We rent out robot cells that load lathes, and each cell needs a three-finger concentric electric gripper for its collaborative arm.
The units go from one customer to the next, get knocked and soaked in coolant, and are seldom handled gently.

1. Quantity: 600 a year, at a unit price of no more than €2,800.
2. Payload: 10 kg, hanging from the fingers, dry or oily.
3. Stroke: 40 mm on the diameter, opened or closed in 1 second.
4. Range: round blanks from 5 to 100 mm outside, and bores from 35 to 125 mm, without gaps and without buying extra parts. A customer may refit parts with a hex key between jobs.
5. Supply: 24 V, at most 1.5 A, with Modbus RTU over RS-485. There is no air. Grip force is set by the robot, which must be told whether a part is held.
6. A held part stays held when power fails.
7. Environment: coolant and chips, IP67, workshops up to 40 °C.
8. Size: at most 170 mm from the foot to the fingertips, and within a 160 mm circle with the fingers open. Mass at most 1.8 kg.
9. Abuse: closing at full force with one finger against a fixed obstacle must not break the drive.
10. Between hires, one person cleans and greases it with hex keys, without opening the electronics.
11. Mounting: our wrist coupling is 75 mm across. Its ring, 71 mm outside and 55 mm in the bore, enters the gripper's foot by 6 mm. The ring has four M5 threads on a 64 mm circle at 0, 120, 180 and 300 degrees, and a hole for a 4 mm pin on the same circle at 90 degrees. Ten spring pins carry supply and data. They fill an 18 x 10 mm field centred 17 mm from the axis, towards the pin, and touch 5.6 mm below the ring's end face.

**Design reasoning**

**What holds a 10 kg blank**

1. *Force at the finger.* A 10 kg blank weighs 98 N. Three dry fingers at a friction of 0.2 must each press with 98 / (3 x 0.2) = 163 N. The worst place is the fingertip, where the lever on the guides is longest. The fault case is one finger meeting an obstacle and taking the force of all three.

2. *One motor for three jaws.* Three small drives would need three gearheads and brakes, and would centre only by control. One shaft that moves all jaws centres mechanically and suits the price.

3. *Rack and pinion, not a scroll.* A scroll might hold without a brake. With a 10 mm lead at 35 mm radius its angle is 2.6 degrees, so at a friction of 0.1 its efficiency is about 31%. At the same jaw speed, 375 N would shrink to about 116 N before guide losses, which is too little. Its groove would also collect chips.

4. *Motor and reducer.* A flat 42 mm motor gives 0.05 Nm/A, limited to 2 A. Through a 150:1 planetary gearhead at 0.72 efficiency that is 0.1 x 150 x 0.72 = 10.8 Nm, against the gearhead's 12 Nm lasting and 18 Nm peak. On a 9.6 mm pitch radius each rack gets 10.8 / 3 / 0.0096 = 375 N. Two stages at 30:1 would give about 80 N.

5. *Speed.* The pinion turns at 152 degrees/s, so a jaw moves at 2.65 x 9.6 = 25 mm/s. The motor then needs 398 rad/s x 0.05 + 0.8 A x 4 ohms = 23 V of the 24 V. At 200:1 the jaw would make only 19 mm/s, which is too slow.

6. *What the guides leave.* The fingertip force acts 47.8 mm above the middle of the slider and the rack 15.3 mm below it. The slider is 27.5 mm long, so its reactions lie about 18.3 mm apart. At a friction of 0.1, F = 375 - 0.2 x (47.8 F + 375 x 15.3) / 18.3, or about 204 N. The rack's side thrust, 375 x tan 20° = 136 N, is not in that sum; its friction takes about 5% more.

7. *Holding without power.* A spring-applied brake of 0.08 Nm behind the motor holds 0.08 x 150 = 12 Nm at the pinion, above the 10.8 Nm of the grip. It also lets the motor rest: at 2 A the winding makes 2² x 4 = 16 W.

**Three racks round one pinion**

8. *One level, like a pinwheel.* Each slider runs on a radius, but its rack must pass beside the pinion. Stacking the racks would add two 7 mm levels plus gaps, taking 154 mm to at least 168 of the 170 mm allowed. I put all three in one plane. When one tail reaches a corner, the next rack's wedge-shaped head has left it. A 3.2 mm bridge joins each rack to its slider above the other racks.

9. *Teeth.* Module 0.8 with 24 teeth leaves 3.6 mm of metal outside the spline, and 24 divides by three, so all racks mesh in the same phase. With about 6 mm of full flank, tooth bending is 375 / (6 x 0.8 x 0.34) = 230 MPa, and three times that on one rack. Racks and pinion are therefore hardened 420 stainless.

10. *Steady bush.* Three equal rack forces cancel on the shaft; one alone pushes it sideways with 1,200 N at full current. A bronze bush with 0.12 mm of play catches the shaft's end in that case. Its flange also keeps the pinion down.

11. *Guides.* Hardened sliders run in T-slots in an anodised aluminium housing, for which a hard coat must still be specified. Ball rails would need wipers against chips, and would add cost.

**From a 5 mm pin to a 125 mm bore**

12. *Stepped, reversible fingers.* A plain finger covers only 40 mm of diameter. Three steps 18 mm apart, with 20 mm of travel, overlap by 4 mm on the diameter: 2-42, 38-78 and 74-114 mm. Turned end for end on the same screws, the finger grips bores of 28-68, 64-104 and 100-140 mm. One finger design serves both.

**Wet above, dry below**

13. *Where to seal.* Wipers on three T-slots would be the first thing to fail in rental use. I let the gear room get wet and seal under it. A deck carries a lip seal on the 12 mm shaft, an O-ring on its spigot and one round each gearhead screw. Three gutters round it lead liquid and chips to six 5 mm drains.

14. *Foot.* The bottom cover has one O-ring in the body and another in the coupling's bore, which keeps the contacts dry. The contact board is potted in.

15. *Boards, leads and heat.* The control board is a ring round the brake, so it adds no height. Four short plugged leads come to its underside: motor, Hall sensors, encoder and brake. A stacking connector joins it to the contact board, and no cable shows outside. The bridge chip loses up to 3.6 W, which a thermal pad leads into a lug of the cover.

**How each piece is made**

- Body, deck and bottom cover: 6061, turned and milled, anodised. The body's billet weighs about 1.9 kg; a casting would save most of that, but needs a mould and still has all its sealing bores to be cut.
- Guide housing: 6061, turned, then milled for crown, chamber and T-slots. The T-slot cutter enters at the rim, where the slots are open.
- Sliders and racks: 420 stainless, milled, hardened, ground where they locate or slide. The pocket's wider round ends give the wheel its run-out.
- Pinion: 420 stainless, turned, broached, hobbed, hardened, ground.
- Fingers: 420 stainless, milled, hardened, ground where they locate; the teeth are left sharp.
- Centre plate: 304 sheet, laser-cut and countersunk.
- Steady bush: phosphor bronze, turned.
- Control board and contact board: FR4, etched and soldered.
- Bought: gearhead with splined shaft, motor with encoder, brake, seals, connectors, thermal pad, screws, washers and dowels.

**Assembly, and cleaning between hires**

1. Join motor, gearhead and brake, screw them under the deck and press in the lip seal.
2. Lower the deck into the body. One of its six screws is out of step, so it fits one way only.
3. From below, fit the control board, press in the plugs and close the foot with the cover.
4. Put the pinion on its spline and let the controller turn a tooth to the dimple in the deck.
5. Fit bush, sliders and racks to the housing, and set the sliders against the open stop.
6. Lower the head. The body's dowels enter it 10 mm before it seats and the teeth meet at 7.1 mm, so the racks arrive guided; their pointed ends find the gaps.
7. Tighten three M6 screws, then fit centre plate and fingers.

For cleaning, those three M6 screws release the head, and the pinion lifts off. The sealed room stays shut. Teeth, spline, guides, bush and lip seal are greased. To refit it, the pinion is timed again, the sliders are set against the open stop and the head is lowered and screwed down; the timing needs power, unless the brake has kept a tooth at the dimple.

**Check against the brief**

- Price: not costed; quotes for 600 a year must show whether it keeps to €2,800. Bar and plate without casting tools, one drive, a planetary gearhead with its own splined shaft and one reversible finger serve it.
- 10 kg dry: missed on margin, and to be tested. Calculated 3 x 204 x 0.2 = 122 N against 98 N, which leaves about 2 m/s² for the arm once the side thrust's share is taken off. A blank that could fall on someone calls for twice its weight, 196 N.
- 10 kg oily: missed. At a friction of 0.1 the fingers carry 61 N, or 6 kg. Heavier oily blanks can only be carried with the fingers pointing up, resting on the treads. For dry and oily blanks alike, the fingers are therefore made of hardened steel with sharp teeth 1 mm apart, which mark the blank; smooth ones would miss the 196 N by 80 N dry and by 138 N oily, with the side thrust's share taken off. The teeth must show a friction of 196 / (3 x 204 x 0.95) = 0.34 in pull tests; if they fall short, motor, gearhead, brake and guides must grow. The gripper can't be released before these tests are passed and the scanner asked for further down is settled.
- Stroke: met, 2 x 20 = 40 mm.
- One second: to be tested; 0.8 s at full speed, without ramps.
- Range: met in diameter, 2-114 mm outside (asked: 5-100) and 28-140 mm inside (asked: 35-125). The fingers' backs are toothed up to the tips: turned, they grip blanks of 2-42 mm, and unturned, bores of 100-140 mm. Only blanks of 42-74 mm and bores of 68-100 mm need the middle step, which ends 16 mm behind the fingertips, so to be picked off a flat table, these blanks must be taller than that, and these bores deeper. The buyer must say whether shorter ones occur; if so, the finger's steps must change.
- Supply: to be tested. At full grip, winding, brake and bridge take 16 + 5 + 3.6 W, about 1 A; the controller must keep starting peaks under 1.5 A. Modbus RTU isn't shown: an RS-485 transceiver is planned, but the software has to be written.
- Force setting and part detection: to be tested; by motor current, and by a stall short of the stop.
- Power failure: to be tested; 12 Nm against 10.8.
- IP67: to be tested, for the room under the deck. The gear room is wet by choice and depends on cleaning and grease.
- 40 °C: to be tested at full current.
- Size: met, 154 mm high of 170 and a 140 mm circle of 160.
- Mass: estimated at 1.69 kg of 1.8, to be weighed. Aluminium fingers would save 3 x 10.7 cm³ x 4.95 g/cm³ = 160 g, but their teeth would soon be blunt.
- One finger blocked: to be tested. That jaw can take 10.8 / 0.0096 = 1,125 N once it stands. The blow before that is harder: the rotor adds up to 12 Nm to the 4.3 Nm of travel. These 16.3 Nm are within the gearhead's 18, but put 1,700 N on one rack and about 1,040 MPa on its teeth; teeth, bridge and rack dowel must be worked out for that before release. Beside people the current must be turned down, and one finger can still press three times its share. Safety beside people is therefore missed by the gripper alone. The cell needs a safety scanner that stops the arm and cuts the gripper's 24 V before a hand can reach the jaws; it adds to the cell's price, and loading pauses while someone is near. The buyer has to agree to it, and its distance must be worked out from the arm's stopping time; the model doesn't have it.
- Cleaning: missed in part. Hex keys open the head and the electronics stay shut, but timing the racks again needs the 24 V supply and the controller. At the end of a hire, before the power goes off, the robot therefore sends a parking command, and the controller leaves the jaws 0.5 mm short of the open stop, with a tooth at the dimple; the brake then keeps that phase, and only a unit that comes back unparked needs power. The command isn't programmed yet, and the buyer has to agree to send it.
- Knocks: not shown; fingers, their screws and the sliders must be worked out for a blow at the fingertip.
- Mounting: met in position: recess 6 mm deep, screws and pin on the 64 mm circle at the coupling's angles, contacts 6 - 0.4 = 5.6 mm below the ring's face. The fit is open: recess and ring are both 71 mm, so the play must be set from the ring's tolerance.

design.py (build123d, millimetres) builds the pieces and their assembly, and ends with product, the parts list, where each made piece names the folder of its shop programs. Its other words: bodies: what moves as one, the first standing still; joins: how the copies of a body hold; joints: a tree, each at 0 in the pose drawn; stops: copies that meet at the end of a range; couples: gears, screws, belts and cables; cables: drawn only; order: each copy with the way it comes from, and how far; show: about six seconds of the product at work; stands: false if it is held, hung or bolted down; mounted: what a wall, door or bench holds; hosted: borne by the machine named in part_of; part_of: the larger machine; carries: the load of its use; yearly: how many are made in a year; spec: the ratings, loads, sizes and flows of such a product; drives: what moves each axis; tools: tool points with their payload; unit: two parts of one bought reducer or screw. Part 1 of 2:

FILE: design.py
"""Three-finger concentric electric gripper: 40 mm stroke, 10 kg, IP67."""

from math import acos, asin, cos, degrees, pi, prod, radians, sin, tan

from build123d import *


# Heights above the foot's rim
MOUNT_SEAT_Z = 18
SEAM_Z = 88
LEDGE_Z = 98
CROWN_Z = 112
FINGER_SEAT_Z = 115

# Jaws
JAW_ANGLES = (90, 210, 330)
TRAVEL = 20
OVERTRAVEL = 0.1  # the smallest marked size is gripped before the stop
STROKE = TRAVEL + OVERTRAVEL
JAW_R = 45.5  # the finger's middle screw, jaws open
STEP_RUN = 18
STEP_RISE = 16

# Body
FOOT_D = 75
FOOT_H = 17
FOOT_BLEND_R = 18
FOOT_SLOPE = 36
WAIST_D = 51
FLARE_R = 20
FLARE_SLOPE = 60
BOWL_R = 14
BOWL_Z = 83.5
HEAD_D = 100
EDGE = 0.3
LEAD_IN = 0.5
MOUNT_R = 32
MOUNT_ANGLES = (0, 120, 180, 300)
SCALLOP_R = 22
SCALLOP_WALL_R = 26.5
WASHER_T = 0.6
MOUNT_SCREW_L = 18  # the tips end inside the foot
RECESS_D = 71  # centres the coupling's tapped ring
RECESS_Z = 6  # the mounting face
SEAL_BORE_D = 55
WAIST_BORE_D = 47
FLARE_BORE_Z = (57, 64.5)
LUG_Z = (12.8, 16.2)  # three lugs carry the control board
LUG_W = 5
LUG_ROOT_R = 2.2
BOARD_ROOM = (50, 16.5)  # between the lugs: diameter, height
GUTTER_R = (35, 46.5)  # the deck sheds liquid and chips into three gutters
GUTTER_DEPTH = 9
GUTTER_ARC = (-3, 63)  # from a slot
DRAIN_D = 5  # at both ends of each gutter, out through the underside of the bowl
DRAIN_R = 43
PIN_D = 4  # ISO 2338
PIN_L = 16  # the dowels guide the head before its racks reach the pinion
PIN_DEPTH = 6
BASE_PIN_ANGLE = 90
BASE_PIN_L = 12
PIN_TIGHT = 0.02  # dowel holes under size
PIN_SLIP = 0.03  # and over size
HOUSING_PIN_R = 40
HOUSING_PIN_ANGLES = (72, 312)

# Guide housing
FLAT_R = 36
FLAT_TURN = 65  # from a slot to the next flat
CORNER_R = 10
CROWN_EDGE_R = 2
CROWN_FOOT_R = 1.5
LEDGE_CHAMFER = 2
HOUSING_SCREW_R = 42
HOUSING_SCREW_TURN = -40  # from a slot
HOUSING_SCALLOP_R = 8
HOUSING_SCALLOP_SHIFT = 1.2  # outward from the screw
SLOT_W = 14.6
SLOT_Z = (100, 108.5)
NECK_W = 6.8
GROOVE_W = 6
GROOVE_Z = 97
CHAMBER_Z = 97.4  # roof of the rack chamber
CHAMBER_R = 3.2
CHAMBER_GAP = 0.5
BACKING_GAP = 0.1  # the chamber's wall backs each rack
BACKING_END = 41  # that wall stays straight past the bridge's corner at the open stop
HUB_R = 7.4  # holds the bush, and stops the closing racks
HUB_Z = 93.6
STEADY = (8.1, 11, 6)  # a bush takes the shaft's end when one jaw meets the part first: bore, seat, length
STEADY_TIGHT = 0.04
STEADY_FLANGE = (20.6, 0.8)  # roofs the pinion's teeth and keeps it down: diameter, thickness

# Slider
GUIDE_PLAY = 0.1
RIB_W = 6.5
KEEL_W = 5.6
KEEL_Z = 97.2
KEEL_L = 4.3
SLIDER_END = 4  # beyond the outer finger screw
SLIDER_NOSE = 23.5
SLIDER_NOSE_W = 3.5

# Finger
FINGER_L = 49
FINGER_W = 14.5
LOW_STEP_H = 7
NOSE_W = 3
NOSE_BEVEL = 30
FLANK_R = 2
SKIRT_L = 35
SKIRT_H = 2
RIB_PLAY = 0.04
TREAD_L = 13.9
TREAD_R = 35
RELIEF_H = 1
SERRATION_PITCH = 1  # sharp teeth, their crests 0.1 wide, bite into the blank
SERRATION_DEPTH = 0.45
SERRATION_START = 0.5
FINGER_BORE_D = 8
FINGER_FLOOR = 2
FINGER_PIN_D = 3  # ISO 2338
FINGER_PIN_L = 8

# Centre plate
PLATE_T = 2.5
PLATE_REACH = 33
PLATE_W = 11
PLATE_NECK_W = 5.4
PLATE_NECK_END = 10
PLATE_FLARE_END = 18
PLATE_END_R = 4
PLATE_BLEND_R = 8
PLATE_HUB_R = 4
PLATE_SCREW_R = 28
PLATE_TURN = 60  # from a slot

# Rack and pinion
MODULE = 0.8
TEETH = 24
PRESSURE_ANGLE = 20
BACKLASH = 0.06  # on each of rack and pinion
PITCH = pi * MODULE
PITCH_R = MODULE * TEETH / 2
PINION_Z = 85.4
PINION_W = 7.2
RACK_Z = 85.5
RACK_W = 7
RACK_GAPS = 11
RACK_BACK = 17
RACK_HEAD = (29.5, 38)  # a wedge, which the next rack's tail just clears
RACK_HEAD_SLOPE = 30
BRIDGE_Z = (93.9, 97.1)
BRIDGE_START = 20
BRIDGE_THROAT = 25
BRIDGE_END = (46.5, 7)  # the open stop: place, and how far it reaches toward the teeth
BRIDGE_R = 4
BRIDGE_ROOT_R = 1
TONGUE_X = 36.5  # a ground tongue in a pocket of the slider sets the rack's angle, and a dowel its place
TONGUE_Z = 101
TONGUE_W = 5.6
TONGUE_ROOT_R = 0.5
TONGUE_PLAY = (0.3, 0.02)  # all round each end, and between the ground flanks
RACK_SCREW_PITCH = 10.6
RACK_SCREW_X = (TONGUE_X - RACK_SCREW_PITCH / 2, TONGUE_X + RACK_SCREW_PITCH / 2)
RACK_PIN_D = 3  # ISO 2338
RACK_PIN_L = 6
RACK_PIN_HOLE = (RACK_PIN_D + PIN_SLIP, RACK_PIN_L / 2 + 0.2)  # ground after hardening in rack and slider, which shut the dowel in
POINT_DEPTH = {"pinion": 1.05, "rack": 1.15}  # the tooth ends that slide into mesh are pointed at 90 degrees
POINT_LIFT = 0.2  # from the root to the cutter's tip
TIMING_MARK = (12, 48, 1.5)  # a tooth points at this dimple in the deck when the head goes on: radius, angle, diameter

# Deck
DECK_Z = 85
DECK_D = 72
DECK_T = 4
DECK_SKIRT_Z = 75.5
DECK_SKIRT_BORE = 49
DECK_SCREW_R = 32
DECK_SCREW_ANGLES = (0, 60, 120, 180, 240, 295)  # one is out of step, so that the drive's leads come to their sockets
DECK_RING_Z = 78.5
SPIGOT_PLAY = 0.05
RING_BORE = 52  # O-rings
RING_CORD = 1.5
RING_GROOVE_D = 52.6
RING_GROOVE_W = 2
SCREW_RING = (5, 1)  # an O-ring round each gearhead screw: bore, cord
SCREW_RING_SEAT = (7.2, 0.75)  # diameter, depth
LIP_SEAL = (12, 19, 3)  # shaft, housing, width
LIP_SEAL_TIGHT = 0.2  # its rubber jacket over the bore

# Gearhead, motor and brake
DRIVE_D = 42
STAGES = (6, 5, 5)
RATIO = prod(STAGES)
RING_GEAR_D = 33
GEARHEAD_FACE_Z = 80
GEARHEAD_L = 47
GEARHEAD_PILOT = (22, 2)
GEARHEAD_SCREW_R = 16
SPLINE = (10, 0.75, 12)  # DIN 5480: size, module, teeth; each of its places gives the pinion the same phase
SPLINE_PLAY = 0.05
SPLINE_ANGLE = 30
JOURNAL_D = 8
SHAFT_END_Z = 99.3
SHAFT_PLAY = 0.02
MOTOR_L = 16
MOTOR_PILOT = (16, 1.5)
MOTOR_SHAFT_D = 4
MOTOR_SCREW_R = 18.5
MOTOR_SCREW_TURN = 45
SUN = (RING_GEAR_D / (STAGES[0] - 1), 5)  # diameter, length
SUN_SEAT_D = 3
SHAFT_FLAT = 0.5
BRAKE_D = 26
BRAKE_L = 12
BRAKE_HUB = (8, 5)  # diameter, length
BRAKE_SCREW_R = 10.2
BRAKE_SCREW_GRIP = 9
GLUE_GAP = 0.03
GEARHEAD_Z = GEARHEAD_FACE_Z - GEARHEAD_L
MOTOR_Z = GEARHEAD_Z - MOTOR_L
BRAKE_Z = MOTOR_Z - BRAKE_L

# Bottom cover and boards
COVER_D = RECESS_D - 0.2
COVER_T = 2.5
COVER_Z = RECESS_Z + COVER_T  # its seat in the body
COVER_H = 12.5
COVER_RING_Z = 10.5
HUB_RING_Z = 3.7  # seals the contacts in the coupling's 55 mm bore, inside the mounting screws
COVER_WELL_D = 50.6
COVER_FLOOR_Z = 3.5
COVER_SCREW_R = 31.6
COVER_SCREW_ANGLES = (60, 150, 240, 330)
JACK_ANGLES = (30, 210)  # two of its screws, put into these M3 threads, push the cover off
COVER_PIN_SLOT = PIN_D + 0.2
BOARD_T = 1.6
BOARD_Z = LUG_Z[0] - BOARD_T
BOARD_D = 50
BOARD_BORE = BRAKE_D + 1
BOARD_SCREW_D = 2
BOARD_SCREW_R = 22
BOARD_SCREW_ANGLES = (30, 150, 270)
SINK_R = 18.3  # the motor's bridge chip; under it a thermal pad leads its heat into a lug of the cover
SINK_ANGLE = 210
SINK_W = 9
SINK_CORNER_R = 1.5
THERMAL_PAD_L = 10
THERMAL_PAD_W = 8
THERMAL_PAD_T = 1.5
THERMAL_PAD_SQUEEZE = 0.3
SINK_Z = BOARD_Z - THERMAL_PAD_T + THERMAL_PAD_SQUEEZE
NOTCH = (14.8, 0.8)  # for a lead and its plug: reach from the axis, corner radius
CONTACT_AT = (0, 17)
CONTACT_SIZE = (22, 14, 4)  # length, width, corner radius
CONTACT_Z = 0.4
CONTACT_WINDOW = (18, 10, 2.2)
CONTACT_GAP = 0.1
STACK_PITCH = 1.27
STACK_BASE = 4
STACK_GAP = 1  # between the header's body and the socket, so that the cover seats on the body and not on the boards
PLUG_R = 21.5
PLUG_PITCH = 1.2
SOCKET_SIZE = (4.5, 1.4)  # depth, height
PLUG_H = 1.6
WIRE_D = 0.8
LEAD_BEND_R = 2.5
LEADS = {"Motor": (6, 173), "Hall": (5, 323), "Encoder": (4, 355), "Brake": (2, 254)}  # ways (two for each phase of the motor), place round the board

# Metric screws: pitch, clearance hole
THREADS = {2: (0.4, 2.2), 2.5: (0.45, 2.7), 3: (0.5, 3.4), 4: (0.7, 4.5), 5: (0.8, 5.5), 6: (1, 6.6)}
COUNTERSINK = 2.24  # ISO 10642 head, in diameters
# Blind tapped holes: size, depth of thread
HOUSING_TAP = (6, 11.5)
DECK_TAP = (3, 7)
COVER_TAP = (3, 6.5)
PLATE_TAP = (4, 8.6)
FINGER_TAP = (4, 7.1)
RACK_TAP = (3, 5.7)

ON_BASE = (Align.CENTER, Align.CENTER, Align.MIN)
FROM_TOP = (Align.CENTER, Align.CENTER, Align.MAX)


def polar(r, angle):
    return r * cos(radians(angle)), r * sin(radians(angle))


def around(r, angles, turn=0):
    return [polar(r, a + turn) for a in angles]


def evenly(count, turn=0):
    return [turn + k * 360 / count for k in range(count)]


def level(z):
    return Plane.XY.offset(z)


def spots(points, z, down=False):
    """Places on a face at height z; down if that face looks down."""
    return Locations(*[Location((x, y, z), (180 * down, 0, 0)) for x, y in points])


def turned(points):
    """A solid of revolution about Z from (radius, z) corners."""
    with BuildPart() as part:
        with BuildSketch(Plane.XZ):
            with BuildLine():
                Polyline(*points, close=True)
            make_face()
        revolve(axis=Axis.Z)
    return part.part


def drill_depth(tap):
    d, depth = tap
    return depth + 1.5 * THREADS[d][0] + 0.1


def drill_point(d):
    return d / 2 * tan(radians(20))


def tapped(tap):
    """A blind tapped hole below z = 0, with the tap drill's hole beyond the thread."""
    d, depth = tap
    core, end = d - THREADS[d][0], drill_depth(tap)
    return turned([(0, 0), (d / 2, 0), (d / 2, -depth), (core / 2, -depth), (core / 2, -end), (0, -end - drill_point(core))])


def reamed(d, depth):
    """A blind dowel hole below z = 0, with a lead-in and the drill's hole beyond the reamer's."""
    core, end = d - 0.2, depth + 0.6
    return turned([(0, 0), (d / 2 + EDGE, 0), (d / 2, -EDGE), (d / 2, -depth), (core / 2, -depth), (core / 2, -end), (0, -end - drill_point(core))])


def body_outline():
    """The body's flank from the foot to the bowl: corners, and the radius that leads to each (convex positive)."""
    a, b = radians(FOOT_SLOPE), radians(FLARE_SLOPE)
    foot, waist, head = FOOT_D / 2, WAIST_D / 2, HEAD_D / 2
    shoulder = (foot - FOOT_BLEND_R * (1 - cos(a)), FOOT_H + FOOT_BLEND_R * sin(a))
    neck_r = waist + FOOT_BLEND_R * (1 - cos(a))
    neck = (neck_r, shoulder[1] + (shoulder[0] - neck_r) / tan(a))
    bowl = (head - BOWL_R * (1 - cos(b)), BOWL_Z - BOWL_R * sin(b))
    flare_r = waist + FLARE_R * (1 - cos(b))
    flare = (flare_r, bowl[1] - (bowl[0] - flare_r) / tan(b))
    return [((foot, FOOT_H), 0), (shoulder, FOOT_BLEND_R), (neck, 0), ((waist, neck[1] + FOOT_BLEND_R * sin(a)), -FOOT_BLEND_R),
            ((waist, flare[1] - FLARE_R * sin(b)), 0), (flare, -FLARE_R), (bowl, 0), ((head, BOWL_Z), BOWL_R)]


def body_bores():
    """The body's inside, as (radius, z): from the top down to the lugs, and from the foot up to them."""
    deck, seal, waist, cover, lug = DECK_D / 2 + 0.1, SEAL_BORE_D / 2, WAIST_BORE_D / 2, RECESS_D / 2, BOARD_SCREW_R - LUG_W / 2 - 0.2
    seat, ramp = DECK_Z - DECK_T, 1
    top = [(deck + LEAD_IN, SEAM_Z), (deck, SEAM_Z - LEAD_IN), (deck, seat), (seal + 0.4, seat), (seal, seat - ramp), (seal, FLARE_BORE_Z[1]), (waist, FLARE_BORE_Z[0]),
           (waist, LUG_Z[1]), (lug, LUG_Z[1])]
    foot = [(cover + EDGE, 0), (cover, EDGE), (cover, COVER_Z), (seal + LEAD_IN, COVER_Z), (seal, COVER_Z + ramp), (seal, LUG_Z[0]), (lug, LUG_Z[0])]
    return top, foot


def board_room_plan():
    with BuildSketch() as plan:
        Circle(BOARD_ROOM[0] / 2)
        with PolarLocations(BOARD_SCREW_R + LUG_W, 3, BOARD_SCREW_ANGLES[0]):
            SlotCenterToCenter(2 * LUG_W, LUG_W, mode=Mode.SUBTRACT)
        fillet([v for v in plan.vertices() if Vector(v).length > BOARD_ROOM[0] / 2 - 0.001 and abs(v.Y) > 0.001], LUG_ROOT_R)
    return plan.sketch


def drains():
    return [place for end in GUTTER_ARC for place in around(DRAIN_R, JAW_ANGLES, end)]


def make_body():
    flank, (top, foot) = body_outline(), body_bores()
    with BuildPart() as body:
        with BuildSketch(Plane.XZ):
            with BuildLine():
                for (start, _), (end, radius) in zip(flank, flank[1:]):
                    RadiusArc(start, end, -radius) if radius else Line(start, end)
                Polyline(flank[-1][0], (HEAD_D / 2, SEAM_Z - 0.2), (HEAD_D / 2 - 0.2, SEAM_Z), *top, *foot[::-1], (FOOT_D / 2 - EDGE, 0), (FOOT_D / 2, EDGE), flank[0][0])
            make_face()
        revolve(axis=Axis.Z)
        with spots(around(SCALLOP_WALL_R + SCALLOP_R, MOUNT_ANGLES), MOUNT_SEAT_Z):
            Cylinder(SCALLOP_R, flank[3][0][1] - MOUNT_SEAT_Z, align=ON_BASE, mode=Mode.SUBTRACT)
        with spots(around(MOUNT_R, MOUNT_ANGLES), 0):
            Cylinder(THREADS[5][1] / 2, MOUNT_SEAT_Z, align=ON_BASE, mode=Mode.SUBTRACT)
        with BuildSketch(level(SEAM_Z)):
            with PolarLocations(0, 3, JAW_ANGLES[0]):
                SlotArc(Edge.make_circle(sum(GUTTER_R) / 2, start_angle=GUTTER_ARC[0], end_angle=GUTTER_ARC[1]), GUTTER_R[1] - GUTTER_R[0])
        extrude(amount=-GUTTER_DEPTH, mode=Mode.SUBTRACT)
        with spots(drains(), SEAM_Z):
            Hole(DRAIN_D / 2, SEAM_Z - FLARE_BORE_Z[1])
        with BuildSketch(level(LUG_Z[0])):
            add(board_room_plan())
        extrude(amount=BOARD_ROOM[1] - LUG_Z[0], mode=Mode.SUBTRACT)
        with spots(around(BOARD_SCREW_R, BOARD_SCREW_ANGLES), LUG_Z[1]):
            Hole(BOARD_SCREW_D / 2, LUG_Z[1] - LUG_Z[0])
        with spots(around(HOUSING_SCREW_R, JAW_ANGLES, HOUSING_SCREW_TURN), SEAM_Z):
            add(tapped(HOUSING_TAP), mode=Mode.SUBTRACT)
        with spots(around(HOUSING_PIN_R, HOUSING_PIN_ANGLES), SEAM_Z):
            add(reamed(PIN_D - PIN_TIGHT, PIN_DEPTH), mode=Mode.SUBTRACT)
        with spots(around(DECK_SCREW_R, DECK_SCREW_ANGLES), DECK_Z - DECK_T):
            add(tapped(DECK_TAP), mode=Mode.SUBTRACT)
        with spots(around(COVER_SCREW_R, COVER_SCREW_ANGLES), COVER_Z, down=True):
            add(tapped(COVER_TAP), mode=Mode.SUBTRACT)
        with spots([polar(MOUNT_R, BASE_PIN_ANGLE)], COVER_Z, down=True):
            add(reamed(PIN_D - PIN_TIGHT, PIN_DEPTH), mode=Mode.SUBTRACT)
    return body.part


def crown_plan():
    """The raised top of the guide housing: the rim's circle less three flats."""
    with BuildSketch() as plan:
        Circle(HEAD_D / 2 + 0.05)
        with PolarLocations(FLAT_R, 3, JAW_ANGLES[0] + FLAT_TURN):
            Rectangle(HEAD_D, HEAD_D, align=(Align.MIN, Align.CENTER), mode=Mode.SUBTRACT)
        fillet([v for v in plan.vertices() if abs(v.Y) > 0.001], CORNER_R)
    return plan.sketch


def chamber_arm():
    """The room that one rack sweeps under its slot; the next arm takes its tail."""
    back, side, (end, reach) = RACK_BACK + BACKING_GAP, BRIDGE_R + CHAMBER_GAP, BRIDGE_END
    with BuildSketch() as arm:
        Polygon((-PITCH_R, -side), (end, -side), (end, reach + 2 * CHAMBER_GAP), (BACKING_END, back), (-PITCH_R, back), align=None)
        fillet([v for v in arm.vertices() if v.X > 0], CHAMBER_R)
    return arm.sketch


def chamber_plan():
    with BuildSketch() as plan:
        with PolarLocations(0, 3, JAW_ANGLES[0]):
            add(chamber_arm())
    return plan.sketch


GROOVE_END = RACK_SCREW_X[0] - STROKE - 0.3  # the centre of its round end


def scallop_centre(jaw):
    return tuple(Vector(polar(HOUSING_SCREW_R, jaw + HOUSING_SCREW_TURN)) + Vector(polar(HOUSING_SCALLOP_SHIFT, jaw + FLAT_TURN - 120)))[:2]


def make_guide_housing():
    """Its underside is z = 0."""
    rim, ledge, top = HEAD_D / 2, LEDGE_Z - SEAM_Z, CROWN_Z - SEAM_Z
    with BuildPart() as ledge_chamfer:
        add(turned([(rim - LEDGE_CHAMFER - 1, ledge + 1), (rim + 1, ledge - LEDGE_CHAMFER - 1), (rim + 1, ledge + 1)]))
        with BuildSketch(Plane.XZ):
            toe = FLAT_R + CROWN_FOOT_R
            Polygon((toe - 0.5, ledge + 0.5), (toe + 4, ledge - 4), (HEAD_D, ledge - 4), (HEAD_D, ledge + 0.5), align=None)
        extrude(amount=rim, both=True, mode=Mode.INTERSECT)
    with BuildPart() as slot:
        with BuildSketch(Plane.YZ):
            for width, low, high in ((SLOT_W, *SLOT_Z), (NECK_W, SLOT_Z[1], CROWN_Z + 1)):
                with Locations((0, low - SEAM_Z)):
                    Rectangle(width, high - low, align=(Align.CENTER, Align.MIN))
        extrude(amount=rim + 1)
        with BuildSketch(level(GROOVE_Z - SEAM_Z)):
            with Locations(((GROOVE_END + rim + 1) / 2, 0)):
                SlotCenterToCenter(rim + 1 - GROOVE_END, GROOVE_W)
        extrude(amount=SLOT_Z[0] - GROOVE_Z)
    with BuildPart() as housing:
        Cylinder(rim + 5, ledge, align=ON_BASE)
        extrude(crown_plan(), amount=top)
        fillet(housing.edges().group_by(Axis.Z)[-1], CROWN_EDGE_R)
        fillet([e for e in housing.edges().filter_by_position(Axis.Z, ledge - 0.01, ledge + 0.01).filter_by(Plane.XY) if e.length < HEAD_D], CROWN_FOOT_R)
        add(turned([(0, 0), (rim - 0.2, 0), (rim, 0.2), (rim, top), (0, top)]), mode=Mode.INTERSECT)
        with PolarLocations(0, 3, JAW_ANGLES[0] + FLAT_TURN):
            add(ledge_chamfer.part, mode=Mode.SUBTRACT)
        with spots([scallop_centre(a) for a in JAW_ANGLES], ledge):
            Cylinder(HOUSING_SCALLOP_R, top, align=ON_BASE, mode=Mode.SUBTRACT)
        with spots(around(HOUSING_SCREW_R, JAW_ANGLES, HOUSING_SCREW_TURN), ledge):
            Hole(THREADS[6][1] / 2, ledge)
        extrude(chamber_plan(), amount=CHAMBER_Z - SEAM_Z, mode=Mode.SUBTRACT)
        with spots([(0, 0)], HUB_Z - SEAM_Z):
            Cylinder(HUB_R, CHAMBER_Z - HUB_Z, align=ON_BASE)
        with PolarLocations(0, 3, JAW_ANGLES[0]):
            add(slot.part, mode=Mode.SUBTRACT)
        with spots([(0, 0)], HUB_Z - SEAM_Z, down=True):
            CounterSinkHole(STEADY[1] / 2, STEADY[1] / 2 + EDGE, SLOT_Z[0] - HUB_Z, 90)
        with spots(around(PLATE_SCREW_R, JAW_ANGLES, PLATE_TURN), top):
            add(tapped(PLATE_TAP), mode=Mode.SUBTRACT)
        with spots(around(HOUSING_PIN_R, HOUSING_PIN_ANGLES), 0, down=True):
            add(reamed(PIN_D + PIN_SLIP, PIN_L - PIN_DEPTH + 0.5), mode=Mode.SUBTRACT)
    return housing.part


def bush_outline():
    """As (radius, z): the outside from the top down, and the bore. The flange's underside is z = 0."""
    bore, seat, (across, flange) = STEADY[0] / 2, (STEADY[1] + STEADY_TIGHT) / 2, STEADY_FLANGE
    top = flange + STEADY[2]
    return [(seat - EDGE, top), (seat, top - EDGE), (seat, flange), (across / 2, flange), (across / 2, 0)], [(bore + EDGE, 0), (bore, EDGE), (bore, top)]


def make_steady_bush():
    """Shut in between the housing's hub and the pinion."""
    outside, bore = bush_outline()
    with BuildPart() as bush:
        add(turned(outside + bore))
    return bush.part


def slider_plan():
    half, nose = (SLOT_W - GUIDE_PLAY) / 2, SLIDER_NOSE_W / 2
    shoulder = -SLIDER_NOSE + (half - nose) * tan(radians(NOSE_BEVEL))
    return [(SLIDER_END, -half), (SLIDER_END, half), (shoulder, half), (-SLIDER_NOSE, nose), (-SLIDER_NOSE, -nose), (shoulder, -half)]


def tongue_plan():
    with BuildSketch() as plan:
        SlotCenterToCenter(RACK_SCREW_PITCH, TONGUE_W)
    return plan.sketch


def pocket_plan():
    """The tongue's pocket. Its round ends are wider than its flanks: the grinding wheel runs out in them, and they clear the tongue's unground ends."""
    ends, across = TONGUE_PLAY
    with BuildSketch() as plan:
        Rectangle(RACK_SCREW_PITCH, TONGUE_W + across)
        with GridLocations(RACK_SCREW_PITCH, 0, 2, 1):
            Circle(TONGUE_W / 2 + ends)
    return plan.sketch


def make_slider():
    """The origin is on the finger seat, at the outer screw."""
    low, high, keel = SLOT_Z[0] + GUIDE_PLAY / 2 - FINGER_SEAT_Z, SLOT_Z[1] - GUIDE_PLAY / 2 - FINGER_SEAT_Z, KEEL_Z - FINGER_SEAT_Z
    seat = TONGUE_Z - FINGER_SEAT_Z
    with BuildPart() as slider:
        with BuildSketch(level(low)):
            Polygon(*slider_plan(), align=None)
        extrude(amount=high - low)
        with BuildSketch(level(keel)):
            with Locations((SLIDER_END, 0)):
                Rectangle(KEEL_L, KEEL_W, align=(Align.MAX, Align.CENTER))
        extrude(amount=low - keel)
        with BuildSketch(level(low)):
            with Locations((TONGUE_X - JAW_R, 0)):
                add(pocket_plan())
        extrude(amount=seat - low, mode=Mode.SUBTRACT)
        with BuildSketch(level(high)):
            with Locations((-STEP_RUN, 0)):
                Rectangle(STEP_RUN + SLIDER_END, RIB_W, align=(Align.MIN, Align.CENTER))
                Circle(RIB_W / 2)
        extrude(amount=-high)
        with spots([(0, 0), (-STEP_RUN, 0)], 0):
            add(tapped(FINGER_TAP), mode=Mode.SUBTRACT)
        with spots([(-STEP_RUN / 2, 0)], 0):
            add(reamed(FINGER_PIN_D - PIN_TIGHT, FINGER_PIN_L / 2 + 0.5), mode=Mode.SUBTRACT)
        with spots([(x - JAW_R, 0) for x in RACK_SCREW_X], seat, down=True):
            add(tapped(RACK_TAP), mode=Mode.SUBTRACT)
        with spots([(TONGUE_X - JAW_R, 0)], seat, down=True):
            add(reamed(*RACK_PIN_HOLE), mode=Mode.SUBTRACT)
    return slider.part


RACK_TIP, RACK_ROOT = PITCH_R - MODULE, PITCH_R + 1.25 * MODULE
RACK_TAIL, RACK_RUNOUT = -PITCH, (RACK_GAPS - 2) * PITCH


def bridge_plan():
    """Its hollow inner edge meets the housing's hub when the jaw is closed, and its outer end the chamber's wall when it is open."""
    end, reach = BRIDGE_END
    x, y = polar(HUB_R, degrees(asin(BRIDGE_R / HUB_R)))
    with BuildSketch() as plan:
        with BuildLine():
            Polyline((STROKE + x, -y), (end, -y), (end, reach), (RACK_HEAD[1] + 1, RACK_BACK), (BRIDGE_START, RACK_BACK), (BRIDGE_START, RACK_ROOT), (BRIDGE_THROAT, RACK_ROOT), (STROKE + x, y))
            ThreePointArc((STROKE + x, y), (STROKE + HUB_R, 0), (STROKE + x, -y))
        make_face()
        fillet([v for v in plan.vertices() if v.X > end - 0.001], BRIDGE_R)
    return plan.sketch


def bar_plan():
    first, last = RACK_HEAD
    return [(RACK_TAIL, RACK_BACK), (RACK_TAIL, RACK_TIP), (RACK_RUNOUT, RACK_TIP), (RACK_RUNOUT, RACK_ROOT),
            (first, RACK_ROOT), (last, RACK_ROOT + (last - first) * tan(radians(RACK_HEAD_SLOPE))), (last, RACK_BACK)]


def tooth_lead_in(depth):
    """The vee at the end of one tooth gap: from the origin out along +X, below z = 0."""
    with BuildPart() as vee:
        with BuildSketch(Plane.YZ):
            Polygon((0, -depth), (depth, 0), (0, 0), align=None)
        revolve(axis=Axis.Z, revolution_arc=180)
        with BuildSketch(Plane.YZ):
            Polygon((0, -depth), (depth, 0), (-depth, 0), align=None)
        extrude(amount=3 * MODULE)
    return vee.part


def rack_gaps():
    return [RACK_TAIL + k * PITCH for k in range(RACK_GAPS)]


def make_rack():
    """The origin is on the pinion's axis with the jaw open, level with the rack's underside."""
    under, over, seat = BRIDGE_Z[0] - RACK_Z, BRIDGE_Z[1] - RACK_Z, TONGUE_Z - RACK_Z
    half_gap = lambda y: (PITCH / 2 + BACKLASH) / 2 - (y - PITCH_R) * tan(radians(PRESSURE_ANGLE))
    with BuildPart() as bridge:
        with BuildSketch(level(under)):
            Circle(HEAD_D)
        extrude(amount=over - under)
        with BuildSketch(level(under)):
            Polygon((0, RACK_ROOT), *bar_plan()[4:6], (RACK_HEAD[1], 2 * RACK_BACK), (0, 2 * RACK_BACK), align=None)
        extrude(amount=-2 * BRIDGE_ROOT_R)
        fillet(bridge.edges().filter_by(GeomType.LINE).filter_by_position(Axis.Z, under - 0.01, under + 0.01), BRIDGE_ROOT_R)
        extrude(bridge_plan(), amount=seat, dir=(0, 0, 1), mode=Mode.INTERSECT)
    with BuildPart() as rack:
        with BuildSketch():
            Polygon(*bar_plan(), align=None)
            with Locations(*[(x, 0) for x in rack_gaps()]):
                Polygon((-half_gap(RACK_TIP), RACK_TIP), (half_gap(RACK_TIP), RACK_TIP), (half_gap(RACK_ROOT), RACK_ROOT), (-half_gap(RACK_ROOT), RACK_ROOT), align=None, mode=Mode.SUBTRACT)
        extrude(amount=RACK_W)
        with Locations(*[Location((x, RACK_ROOT - POINT_LIFT, 0), (180, 0, 90)) for x in rack_gaps()]):
            add(tooth_lead_in(POINT_DEPTH["rack"]), mode=Mode.SUBTRACT)
        with BuildSketch(level(RACK_W)):
            Polygon(*bar_plan(), align=None)
            with Locations((BRIDGE_START, RACK_ROOT)):
                Rectangle(RACK_HEAD[1], RACK_BACK, align=Align.MIN, mode=Mode.INTERSECT)
        extrude(amount=under - RACK_W)
        add(bridge.part)
        with BuildSketch(level(over)):
            with Locations((TONGUE_X, 0)):
                add(tongue_plan())
        extrude(amount=seat - over)
        fillet(rack.faces().filter_by(Plane.XY).group_by(Axis.Z)[-2][0].inner_wires()[0].edges(), TONGUE_ROOT_R)
        with spots([(x, 0) for x in RACK_SCREW_X], under, down=True):
            CounterSinkHole(THREADS[3][1] / 2, 3 * COUNTERSINK / 2, seat, 90)
        with spots([(TONGUE_X, 0)], seat):
            add(reamed(*RACK_PIN_HOLE), mode=Mode.SUBTRACT)
    return rack.part


STEPS = [(-FINGER_L / 2 + k * STEP_RUN, LOW_STEP_H + k * STEP_RISE) for k in range(3)]  # gripping face, tread


def step_plan(face):
    half, nose, back = FINGER_W / 2, NOSE_W / 2, FINGER_L / 2
    bevel = (half - nose) * tan(radians(NOSE_BEVEL))
    with BuildSketch() as plan:
        Polygon((face, nose), (face, -nose), (face + bevel, -half), (back - bevel, -half), (back, -nose), (back, nose), (back - bevel, half), (face + bevel, half), align=None)
        fillet([v for v in plan.vertices() if abs(v.Y) > NOSE_W], FLANK_R)
    return plan.sketch


def serrations(top, bottom):
    return [top - SERRATION_START - k * SERRATION_PITCH for k in range(int((top - bottom - SERRATION_START) / SERRATION_PITCH) + 1)]


def make_finger():
    """The origin is on the seat, at the middle screw; turned end for end about it, the finger grips from inside."""
    deep = SERRATION_DEPTH
    with BuildPart() as finger:
        extrude(step_plan(STEPS[2][0]), amount=STEPS[2][1])
        for face, tread in STEPS[:2]:
            with BuildPart():
                extrude(step_plan(face), amount=tread)
                with Locations((face + TREAD_L - TREAD_R, 0, tread)):
                    add(turned([(TREAD_R, 0), (TREAD_R + RELIEF_H, -RELIEF_H), (3 * TREAD_R, -RELIEF_H), (3 * TREAD_R, 0)]), mode=Mode.SUBTRACT)
        with BuildSketch():
            Rectangle(SKIRT_L, FINGER_W)
            Rectangle(SKIRT_L, RIB_W + RIB_PLAY, mode=Mode.SUBTRACT)
        extrude(amount=-SKIRT_H)
        with BuildSketch(Plane.XZ):
            for (face, tread), below in zip(STEPS, (0, STEPS[0][1], STEPS[1][1])):
                with Locations(*[(face, z) for z in serrations(tread, below)]):
                    Polygon((0, deep), (0, -deep), (deep, 0), align=None)
            with Locations(*[(FINGER_L / 2, z) for z in serrations(STEPS[2][1], 0)]):
                Polygon((0, -deep), (0, deep), (-deep, 0), align=None)
        extrude(amount=FINGER_W / 2, both=True, mode=Mode.SUBTRACT)
        with spots([(k * STEP_RUN, 0) for k in (-1, 0, 1)], FINGER_FLOOR):
            Cylinder(FINGER_BORE_D / 2, STEPS[2][1], align=ON_BASE, mode=Mode.SUBTRACT)
            Hole(THREADS[4][1] / 2, FINGER_FLOOR)
        with spots([(-STEP_RUN / 2, 0), (STEP_RUN / 2, 0)], 0, down=True):
            add(reamed(FINGER_PIN_D + PIN_SLIP, FINGER_PIN_L / 2), mode=Mode.SUBTRACT)
    return finger.part


def plate_plan():
    neck, half = PLATE_NECK_W / 2, PLATE_W / 2
    side = [(PLATE_NECK_END, neck), (PLATE_FLARE_END, half), (PLATE_REACH, half)]
    arm = [(x, -y) for x, y in side] + side[::-1] + [(neck / tan(radians(60)), neck)]
    corners = [Vector(p).rotate(Axis.Z, a + PLATE_TURN) for a in JAW_ANGLES for p in arm]
    with BuildSketch() as plan:
        Polygon(*corners, align=None)
        for low, high, radius in ((0, PLATE_NECK_W, PLATE_HUB_R), (PLATE_NECK_END, PLATE_SCREW_R, PLATE_BLEND_R), (PLATE_REACH, HEAD_D, PLATE_END_R)):
            fillet([v for v in plan.vertices() if low < Vector(v).length < high and any((Vector(v) - c).length < 0.001 for c in corners)], radius)
    return plan.sketch


def make_centre_plate():
    with BuildPart() as plate:
        extrude(plate_plan(), amount=PLATE_T)
        with spots(around(PLATE_SCREW_R, JAW_ANGLES, PLATE_TURN), PLATE_T):
            CounterSinkHole(THREADS[4][1] / 2, 4 * COUNTERSINK / 2, PLATE_T, 90)
    return plate.part


def ring_groove(r, z):
    return [(r, z - RING_GROOVE_W / 2), (RING_GROOVE_D / 2, z - RING_GROOVE_W / 2), (RING_GROOVE_D / 2, z + RING_GROOVE_W / 2), (r, z + RING_GROOVE_W / 2)]


SPIGOT_R = (SEAL_BORE_D - SPIGOT_PLAY) / 2
DECK_H = DECK_Z - DECK_SKIRT_Z
DECK_SEAT = DECK_H - DECK_T
DECK_FACE = GEARHEAD_FACE_Z - DECK_SKIRT_Z


def deck_bores():
    """As (radius, z), from the underside up: the skirt, the seat of the gearhead's pilot, the seat of the lip seal."""
    skirt, pilot, seal, step = DECK_SKIRT_BORE / 2, GEARHEAD_PILOT[0] / 2, LIP_SEAL[1] / 2, DECK_FACE + GEARHEAD_PILOT[1] + 0.2
    return [(skirt + EDGE, 0), (skirt, EDGE), (skirt, DECK_FACE), (pilot + EDGE, DECK_FACE), (pilot, DECK_FACE + EDGE), (pilot, step),
            (seal, step), (seal, DECK_H - LEAD_IN), (seal + 0.2, DECK_H)]


def make_deck():
    """The end of its skirt is z = 0."""
    rim, gearhead_screws, (mark_r, mark_angle, mark_d) = DECK_D / 2, around(GEARHEAD_SCREW_R, evenly(4)), TIMING_MARK
    with BuildPart() as deck:
        add(turned([(SPIGOT_R - LEAD_IN, 0), (SPIGOT_R, 2 * LEAD_IN), *ring_groove(SPIGOT_R, DECK_RING_Z - DECK_SKIRT_Z), (SPIGOT_R, DECK_SEAT),
                    (rim - EDGE, DECK_SEAT), (rim, DECK_SEAT + EDGE), (rim, DECK_H), *deck_bores()[::-1]]))
        with spots(around(DECK_SCREW_R, DECK_SCREW_ANGLES), DECK_H):
            CounterSinkHole(THREADS[3][1] / 2, 3 * COUNTERSINK / 2, DECK_T, 90)
        with spots(gearhead_screws, DECK_H):
            CounterSinkHole(THREADS[4][1] / 2, 4 * COUNTERSINK / 2, DECK_H, 90)
        with spots(gearhead_screws, DECK_FACE, down=True):
            Hole(SCREW_RING_SEAT[0] / 2, SCREW_RING_SEAT[1])
        with spots([polar(mark_r, mark_angle)], DECK_H):
            Cone(0, mark_d / 2, mark_d / 2, align=FROM_TOP, mode=Mode.SUBTRACT)
    return deck.part


SPLINE_BORE = SPLINE[0] - 2 * SPLINE[1]
SPLINE_MOUTH_D = SPLINE[0] + 0.2


def spline_points(low, high, play=0):
    """The spline's teeth between two radii; their involute flanks are drawn straight"""
    middle = (SPLINE[0] + SPLINE_BORE) / 4
    half = lambda r: 90 / SPLINE[2] + degrees(((middle - r) * tan(radians(SPLINE_ANGLE)) + play / 2) / middle)
    return [polar(r, a + side * half(r)) for a in evenly(SPLINE[2]) for side, r in ((-1, low), (-1, high), (1, high), (1, low))]


def pinion_spline():
    return spline_points(SPLINE_BORE / 2 - 0.05, SPLINE[0] / 2, SPLINE_PLAY)


PINION_ROOT = PITCH_R - 1.25 * MODULE


def make_pinion():
    tip, root, base = PITCH_R + MODULE, PINION_ROOT, PITCH_R * cos(radians(PRESSURE_ANGLE))
    involute = lambda r: degrees(tan(acos(base / r)) - acos(base / r))
    half = lambda r: degrees((PITCH / 2 - BACKLASH) / 2 / PITCH_R) + involute(PITCH_R) - involute(max(r, base))
    with BuildPart() as pinion:
        with BuildSketch():
            with BuildLine():
                for a in evenly(TEETH):
                    for side in (-1, 1):
                        Line(polar(root, a + side * half(root)), polar(base, a + side * half(base)))
                        ThreePointArc(*[polar(r, a + side * half(r)) for r in (base, PITCH_R, tip)])
                    ThreePointArc(polar(tip, a - half(tip)), polar(tip, a), polar(tip, a + half(tip)))
                    ThreePointArc(polar(root, a + half(root)), polar(root, a + 180 / TEETH), polar(root, a + 360 / TEETH - half(root)))
            make_face()
            Polygon(*pinion_spline(), align=None, mode=Mode.SUBTRACT)
        extrude(amount=PINION_W)
        with spots([(0, 0)], 0, down=True):
            CounterSinkHole(SPLINE_BORE / 2, SPLINE_MOUTH_D / 2, PINION_W, 120)
        with Locations((0, 0, PINION_W)), PolarLocations(root + POINT_LIFT, TEETH, 180 / TEETH):
            add(tooth_lead_in(POINT_DEPTH["pinion"]), mode=Mode.SUBTRACT)
    return pinion.part


def cover_well_plan():
    """The cover's well, less the lug under the bridge chip."""
    with BuildSketch() as plan:
        Circle(COVER_WELL_D / 2)
        with PolarLocations(SINK_R - SINK_W / 2, 1, SINK_ANGLE):
            RectangleRounded(COVER_WELL_D / 2, SINK_W, SINK_CORNER_R, align=(Align.MIN, Align.CENTER), mode=Mode.SUBTRACT)
        fillet([v for v in plan.vertices() if Vector(v).length > COVER_WELL_D / 2 - 0.001 and abs(v.Y) > 0.001], LUG_ROOT_R)
    return plan.sketch


def flange_slot(width):
    """From the circle of the mounting screws out through the cover's rim, along +X."""
    with BuildSketch() as slot:
        with Locations((MOUNT_R + width, 0)):
            SlotCenterToCenter(2 * width, width)
    return slot.sketch


FLANGE_SLOTS = ((THREADS[5][1], MOUNT_ANGLES), (COVER_PIN_SLOT, (BASE_PIN_ANGLE,)))  # width, places; the spigot centres the cover, and the pin only clocks it


def make_bottom_cover():
    rim, well = COVER_D / 2, COVER_WELL_D / 2
    with BuildPart() as cover:
        add(turned([(0, 0), (SPIGOT_R - LEAD_IN, 0), (SPIGOT_R, 2 * LEAD_IN), *ring_groove(SPIGOT_R, HUB_RING_Z), (SPIGOT_R, RECESS_Z), (rim, RECESS_Z), (rim, COVER_Z - EDGE),
                    (rim - EDGE, COVER_Z), (SPIGOT_R, COVER_Z), *ring_groove(SPIGOT_R, COVER_RING_Z), (SPIGOT_R, COVER_H - EDGE), (SPIGOT_R - EDGE, COVER_H),
                    (well, COVER_H), (well, SINK_Z), (0, SINK_Z)]))
        with BuildSketch(level(SINK_Z)):
            add(cover_well_plan())
        extrude(amount=COVER_FLOOR_Z - SINK_Z, mode=Mode.SUBTRACT)
        for (length, width, corner), gap, depth in ((CONTACT_SIZE, CONTACT_GAP, CONTACT_Z + BOARD_T), (CONTACT_WINDOW, 0, COVER_FLOOR_Z)):
            with BuildSketch():
                with Locations(CONTACT_AT):
                    RectangleRounded(length + 2 * gap, width + 2 * gap, corner + gap)
            extrude(amount=depth, mode=Mode.SUBTRACT)
        with spots(around(COVER_SCREW_R, COVER_SCREW_ANGLES), RECESS_Z, down=True):
            CounterSinkHole(THREADS[3][1] / 2, 3 * COUNTERSINK / 2, COVER_T, 90)
        with spots(around(COVER_SCREW_R, JACK_ANGLES), COVER_Z):
            Hole(COVER_TAP[0] / 2, COVER_T)
        with BuildSketch(level(RECESS_Z)):
            for width, angles in FLANGE_SLOTS:
                with Locations(*[Rot(0, 0, a) for a in angles]):
                    add(flange_slot(width))
        extrude(amount=COVER_T, mode=Mode.SUBTRACT)
    return cover.part


def make_control_board():
    """A ring round the brake, with a notch for each lead."""
    reach, corner = NOTCH
    with BuildPart() as board:
        with BuildSketch():
            Circle(BOARD_D / 2)
            Circle(BOARD_BORE / 2, mode=Mode.SUBTRACT)
            for ways, angle in LEADS.values():
                with PolarLocations(reach / 2, 1, angle):
                    RectangleRounded(reach, ways * PLUG_PITCH + 1, corner, mode=Mode.SUBTRACT)
        extrude(amount=BOARD_T)
        with spots(around(BOARD_SCREW_R, BOARD_SCREW_ANGLES), BOARD_T):
            Hole(THREADS[BOARD_SCREW_D][1] / 2, BOARD_T)
    return board.part


def make_contact_board():
    with BuildPart() as board:
        with BuildSketch():
            RectangleRounded(*CONTACT_SIZE)
        extrude(amount=BOARD_T)
    return board.part


# Bought parts
CAP_HEADS = {2: (3.8, 1.5), 2.5: (4.5, 2), 4: (7, 3), 5: (8.5, 4)}  # ISO 4762: head, key
BUTTON_HEADS = {6: (10.5, 3.3, 4)}  # ISO 7380: head, height, key
COUNTERSUNK_KEYS = {3: 2, 4: 2.5}  # ISO 10642


def shank(d, length):
    tip = 0.1 * d
    return [(0, -length), (d / 2 - tip, -length), (d / 2, -length + tip)]


def with_socket(blank, top, key, depth):
    with BuildPart() as screw:
        add(blank)
        with BuildSketch(level(top)):
            RegularPolygon(key / 2, 6, major_radius=False)
        extrude(amount=-depth, mode=Mode.SUBTRACT)
    return screw.part


def make_cap_screw(d, length):
    head, key = CAP_HEADS[d]
    return with_socket(turned([*shank(d, length), (d / 2, 0), (head / 2, 0), (head / 2, 0.9 * d), (head / 2 - 0.1 * d, d), (0, d)]), d, key, 0.55 * d)


def make_button_screw(d, length):
    head, height, key = BUTTON_HEADS[d]
    with BuildPart() as blank:
        with BuildSketch(Plane.XZ):
            with BuildLine():
                Polyline((0.6 * key, height), (0, height), *shank(d, length), (d / 2, 0), (head / 2, 0), (head / 2, 0.15 * height))
                RadiusArc((head / 2, 0.15 * height), (0.6 * key, height), -0.55 * head)
            make_face()
        revolve(axis=Axis.Z)
    return with_socket(blank.part, height, key, 0.6 * height)


def make_countersunk_screw(d, length):
    head = d * COUNTERSINK
    return with_socket(turned([*shank(d, length), (d / 2, (d - head) / 2), (head / 2, 0), (0, 0)]), 0, COUNTERSUNK_KEYS[d], 0.44 * d)


def make_dowel(d, length):
    end = 0.1 * d
    return turned([(0, 0), (d / 2 - end, 0), (d / 2, end), (d / 2, length - end), (d / 2 - end, length), (0, length)])


def make_toothed_washer():
    with BuildPart() as washer:
        with BuildSketch():
            Circle(5)
            Circle(2.65, mode=Mode.SUBTRACT)
            with PolarLocations(2.9, 8):
                Rectangle(1.6, 0.9, mode=Mode.SUBTRACT)
        extrude(amount=WASHER_T)
    return washer.part


def make_lip_seal():
    """The lip is drawn as it presses on the shaft; its open side looks out, and is packed with grease."""
    lip, rim, width = LIP_SEAL[0] / 2, (LIP_SEAL[1] + LIP_SEAL_TIGHT) / 2, LIP_SEAL[2]
    return turned([(lip + 0.4, 0), (rim - EDGE, 0), (rim, EDGE), (rim, width), (rim - 1, width), (rim - 1, 1), (lip + 1.4, 1), (lip + 1.2, width - 0.4),
                   (lip + 0.4, width - 0.4), (lip - 0.2, width - 1), (lip - 0.2, width - 1.4), (lip + 0.4, 0.8)])


def make_o_ring():
    """Stretched 1% on its groove, and squeezed by 0.3."""
    with BuildPart() as ring:
        Torus((RING_GROOVE_D + SEAL_BORE_D) / 4, RING_CORD / 2)
    return ring.part


def make_screw_ring():
    with BuildPart() as ring:
        Torus(sum(SCREW_RING) / 2, SCREW_RING[1] / 2)
    return ring.part


def make_thermal_pad():
    """At its free thickness, from its inner edge outward; the board squeezes it by a fifth."""
    with BuildPart() as pad:
        Box(THERMAL_PAD_L, THERMAL_PAD_W, THERMAL_PAD_T, align=(Align.MIN, Align.CENTER, Align.MIN))
    return pad.part


SUN_Z = 4  # above the motor's face
STAGE_L = 10
GEAR_ROOM = (RING_GEAR_D / 2, SUN_Z - GEARHEAD_L, SUN_Z - GEARHEAD_L + len(STAGES) * STAGE_L)  # radius, from, to
GEARHEAD_TAPS = ((4, 7), (2.5, 5))  # in front and behind: size, depth


def make_gearhead_case():
    """Its mounting face is z = 0; two ball bearings in its front carry the output shaft."""
    rim, pilot, shaft, (room, low, high) = DRIVE_D / 2, (GEARHEAD_PILOT[0] - SHAFT_PLAY) / 2, LIP_SEAL[0] / 2 + 0.05, GEAR_ROOM
    front, rear = GEARHEAD_TAPS
    with BuildPart() as case:
        add(turned([(shaft, GEARHEAD_PILOT[1]), (pilot, GEARHEAD_PILOT[1]), (pilot, 0), (rim, 0), (rim, -GEARHEAD_L), (MOTOR_PILOT[0] / 2, -GEARHEAD_L),
                    (MOTOR_PILOT[0] / 2, low), (room, low), (room, high), (shaft, high)]))
        with spots(around(GEARHEAD_SCREW_R, evenly(4)), 0):
            Hole(front[0] / 2, front[1])
        with spots(around(MOTOR_SCREW_R, evenly(4, MOTOR_SCREW_TURN)), -GEARHEAD_L, down=True):
            Hole(rear[0] / 2, rear[1])
    return case.part

def make_gearhead_carrier():
    """The output shaft, and the three stages at their pitch circles, as one piece without teeth"""
    track, journal, (room, low, high) = LIP_SEAL[0] / 2, (JOURNAL_D - SHAFT_PLAY) / 2, GEAR_ROOM
    seat, end, plate = PINION_Z - GEARHEAD_FACE_Z, SHAFT_END_Z - GEARHEAD_FACE_Z, 2.5
    with BuildPart() as carrier:
        add(turned([(0, end), (journal - LEAD_IN, end), (journal, end - LEAD_IN), (journal, seat), (track - EDGE, seat), (track, seat - 2 * EDGE), (track, high - plate), (0, high - plate)]))
        with BuildSketch(level(seat)):
            Polygon(*spline_points(SPLINE_BORE / 2 - 0.1, SPLINE[0] / 2 - 0.1), align=None)
        extrude(amount=PINION_W - 0.2)
        for k, ratio in enumerate(STAGES):
            sun, start = room / (ratio - 1), low + k * STAGE_L
            with spots([(0, 0)], start + STAGE_L - 0.2):
                Cylinder(room - 2, plate, align=FROM_TOP)
                if k:
                    Cylinder(sun, STAGE_L + 0.1, align=FROM_TOP)
            with spots(around((room + sun) / 2, JAW_ANGLES), start + 0.2):
                Cylinder((room - sun) / 2 - 0.2, STAGE_L - plate - 0.7, align=ON_BASE)
                Cylinder(2, STAGE_L - plate, align=ON_BASE)
    return carrier.part


def d_section(d, play=0):
    """A shaft end with a flat on its +X side."""
    with BuildSketch() as section:
        Circle((d + play) / 2)
        with Locations(((d + play) / 2 - SHAFT_FLAT, 0)):
            Rectangle(d, d, align=(Align.MIN, Align.CENTER), mode=Mode.SUBTRACT)
    return section.sketch


def make_gearhead_sun():
    with BuildPart() as sun:
        Cylinder(SUN[0] / 2, SUN[1], align=ON_BASE)
        extrude(d_section(SUN_SEAT_D, GLUE_GAP), amount=SUN[1], mode=Mode.SUBTRACT)
    return sun.part


ROTOR_ROOM = (11, -MOTOR_L + 4, -3)  # radius, from, to
BRAKE_TAP_L = 3.7


def make_motor_stator():
    """Its mounting face is z = 0."""
    rim, pilot, shaft, (room, low, high) = DRIVE_D / 2, MOTOR_PILOT[0] / 2 - 0.01, MOTOR_SHAFT_D / 2 + 0.05, ROTOR_ROOM
    with BuildPart() as stator:
        add(turned([(shaft, MOTOR_PILOT[1]), (pilot, MOTOR_PILOT[1]), (pilot, 0), (rim, 0), (rim, -MOTOR_L), (shaft, -MOTOR_L), (shaft, low), (room, low), (room, high), (shaft, high)]))
        with spots(around(MOTOR_SCREW_R, evenly(4, MOTOR_SCREW_TURN)), 0):
            Hole(THREADS[2.5][1] / 2, MOTOR_L)
        with spots(around(BRAKE_SCREW_R, evenly(3)), -MOTOR_L, down=True):
            Hole(1, BRAKE_TAP_L)
    return stator.part


def make_motor_rotor():
    shaft, (room, low, high) = MOTOR_SHAFT_D / 2, ROTOR_ROOM
    tail = -MOTOR_L - BRAKE_HUB[1] - 1
    with BuildPart() as rotor:
        add(turned([(0, SUN_Z), (shaft, SUN_Z), (shaft, high - 0.2), (room - 0.3, high - 0.2), (room - 0.3, low + 0.2), (shaft, low + 0.2), (shaft, -MOTOR_L), (0, -MOTOR_L)]))
        for d, start, end in ((SUN_SEAT_D, SUN_Z, SUN_Z + SUN[1]), (MOTOR_SHAFT_D, tail, -MOTOR_L)):
            with BuildSketch(level(start)):
                add(d_section(d))
            extrude(amount=end - start)
    return rotor.part


DISC = (8.3, -2.5, -1.1)  # radius, from, to


def make_brake_body():
    """Its mounting face is z = 0."""
    rim, bore, (disc, low, high) = BRAKE_D / 2, BRAKE_HUB[0] / 2 + 0.5, DISC
    with BuildPart() as brake:
        add(turned([(bore, 0), (rim, 0), (rim, -BRAKE_L), (bore, -BRAKE_L), (bore, low - 0.1), (disc + 0.4, low - 0.1), (disc + 0.4, high + 0.1), (bore, high + 0.1)]))
        with spots(around(BRAKE_SCREW_R, evenly(3)), -BRAKE_L, down=True):
            CounterBoreHole(THREADS[2][1] / 2, 2.1, BRAKE_L - BRAKE_SCREW_GRIP, BRAKE_L)
    return brake.part


def make_brake_disc():
    hub, end, (disc, low, high) = BRAKE_HUB[0] / 2, -BRAKE_HUB[1], DISC
    with BuildPart() as part:
        add(turned([(0, -0.5), (hub, -0.5), (hub, high), (disc, high), (disc, low), (hub, low), (hub, end), (0, end)]))
        extrude(d_section(MOTOR_SHAFT_D, SHAFT_PLAY), amount=-BRAKE_L, mode=Mode.SUBTRACT)
    return part.part


STACK_H = BOARD_Z - CONTACT_Z - BOARD_T


def make_stack_header():
    with BuildPart() as header:
        Box(5 * STACK_PITCH, 3.4, STACK_BASE, align=ON_BASE)
        with GridLocations(STACK_PITCH, STACK_PITCH, 5, 2):
            Box(0.4, 0.4, STACK_H - 1.5, align=ON_BASE)
    return header.part


def make_stack_socket():
    with BuildPart() as socket:
        Box(5 * STACK_PITCH + 0.4, 3.1, STACK_H - STACK_BASE - STACK_GAP, align=FROM_TOP)
        with Locations((0, 0, -0.5)):
            with GridLocations(STACK_PITCH, STACK_PITCH, 5, 2):
                Box(0.4, 0.4, STACK_H, align=FROM_TOP, mode=Mode.SUBTRACT)
    return socket.part


def plug_block(ways):
    """The plug's body and its nose, which keys it and leads the wires out along +Y, in the socket's coordinates."""
    with BuildPart() as plug:
        with BuildSketch(level(0.3)):
            Rectangle(ways * PLUG_PITCH + 0.4, SOCKET_SIZE[0] - 1.2)
            Rectangle(ways * PLUG_PITCH - 0.2, SOCKET_SIZE[0] / 2, align=(Align.CENTER, Align.MIN))
        extrude(amount=PLUG_H - 0.3)
    return plug.part


def make_socket(ways):
    with BuildPart() as socket:
        Box(ways * PLUG_PITCH + 1.8, *SOCKET_SIZE, align=ON_BASE)
        add(plug_block(ways), mode=Mode.SUBTRACT)
    return socket.part


def make_plug(ways):
    with BuildPart() as plug:
        add(plug_block(ways))
    return plug.part


def plug_place(lead):
    """Under the board, facing the open foot, with the wires pointing inward."""
    return Pos(*polar(PLUG_R, LEADS[lead][1]), BOARD_Z) * Rot(0, 0, LEADS[lead][1] + 90) * Rot(0, 180, 0)


def places(points, z, down=False):
    return [Location((x, y, z), (180 * down, 0, 0)) for x, y in points]


if __name__ == "__main__":
    slider, rack, finger = make_slider(), make_rack(), make_finger()
    o_ring, screw_ring, washer = make_o_ring(), make_screw_ring(), make_toothed_washer()
    mounting_screw, finger_screw, housing_screw = make_cap_screw(5, MOUNT_SCREW_L), make_cap_screw(4, 8), make_button_screw(6, 20)
    motor_screw, brake_screw, board_screw = make_cap_screw(2.5, 20), make_cap_screw(2, 12), make_cap_screw(BOARD_SCREW_D, 5)
    plate_screw, gearhead_screw, rack_screw, deck_screw, cover_screw = (make_countersunk_screw(*size) for size in ((4, 10), (4, 10), (3, 12), (3, 10), (3, 8)))
    housing_pin, finger_pin, rack_pin = make_dowel(PIN_D, PIN_L), make_dowel(FINGER_PIN_D, FINGER_PIN_L), make_dowel(RACK_PIN_D, RACK_PIN_L)
    jaws = [Rot(0, 0, a) for a in JAW_ANGLES]
    assembly = Compound(children=[
        Location() * make_body(),  # Body-1
        Pos(0, 0, SEAM_Z) * make_guide_housing(),  # Guide housing-1
        Pos(0, 0, HUB_Z - STEADY_FLANGE[1]) * make_steady_bush(),  # Steady bush-1
        Pos(0, 0, CROWN_Z) * make_centre_plate(),  # Centre plate-1
        *[jaw * Pos(JAW_R, 0, FINGER_SEAT_Z) * slider for jaw in jaws],  # Slider
        *[jaw * Pos(0, 0, RACK_Z) * rack for jaw in jaws],  # Rack
        *[jaw * Pos(JAW_R, 0, FINGER_SEAT_Z) * finger for jaw in jaws],  # Finger
        *[jaw * Pos(x, 0, FINGER_SEAT_Z + FINGER_FLOOR) * finger_screw for jaw in jaws for x in (JAW_R - STEP_RUN, JAW_R)],  # Finger screw
        *[jaw * Pos(JAW_R - STEP_RUN / 2, 0, FINGER_SEAT_Z - FINGER_PIN_L / 2 - 0.5) * finger_pin for jaw in jaws],  # Finger dowel
        *[jaw * Pos(x, 0, BRIDGE_Z[0]) * Rot(180, 0, 0) * rack_screw for jaw in jaws for x in RACK_SCREW_X],  # Rack screw
        *[jaw * Pos(TONGUE_X, 0, TONGUE_Z - RACK_PIN_L / 2) * rack_pin for jaw in jaws],  # Rack dowel
        *[place * plate_screw for place in places(around(PLATE_SCREW_R, JAW_ANGLES, PLATE_TURN), CROWN_Z + PLATE_T)],  # Plate screw
        *[place * housing_screw for place in places(around(HOUSING_SCREW_R, JAW_ANGLES, HOUSING_SCREW_TURN), LEDGE_Z)],  # Housing screw
        *[place * housing_pin for place in places(around(HOUSING_PIN_R, HOUSING_PIN_ANGLES), SEAM_Z - PIN_DEPTH)],  # Housing dowel
        Pos(0, 0, PINION_Z) * make_pinion(),  # Pinion-1
        Pos(0, 0, DECK_Z - LIP_SEAL[2]) * make_lip_seal(),  # Shaft seal-1
        Pos(0, 0, DECK_SKIRT_Z) * make_deck(),  # Deck-1
        *[Pos(0, 0, z) * o_ring for z in (DECK_RING_Z, COVER_RING_Z, HUB_RING_Z)],  # O-ring
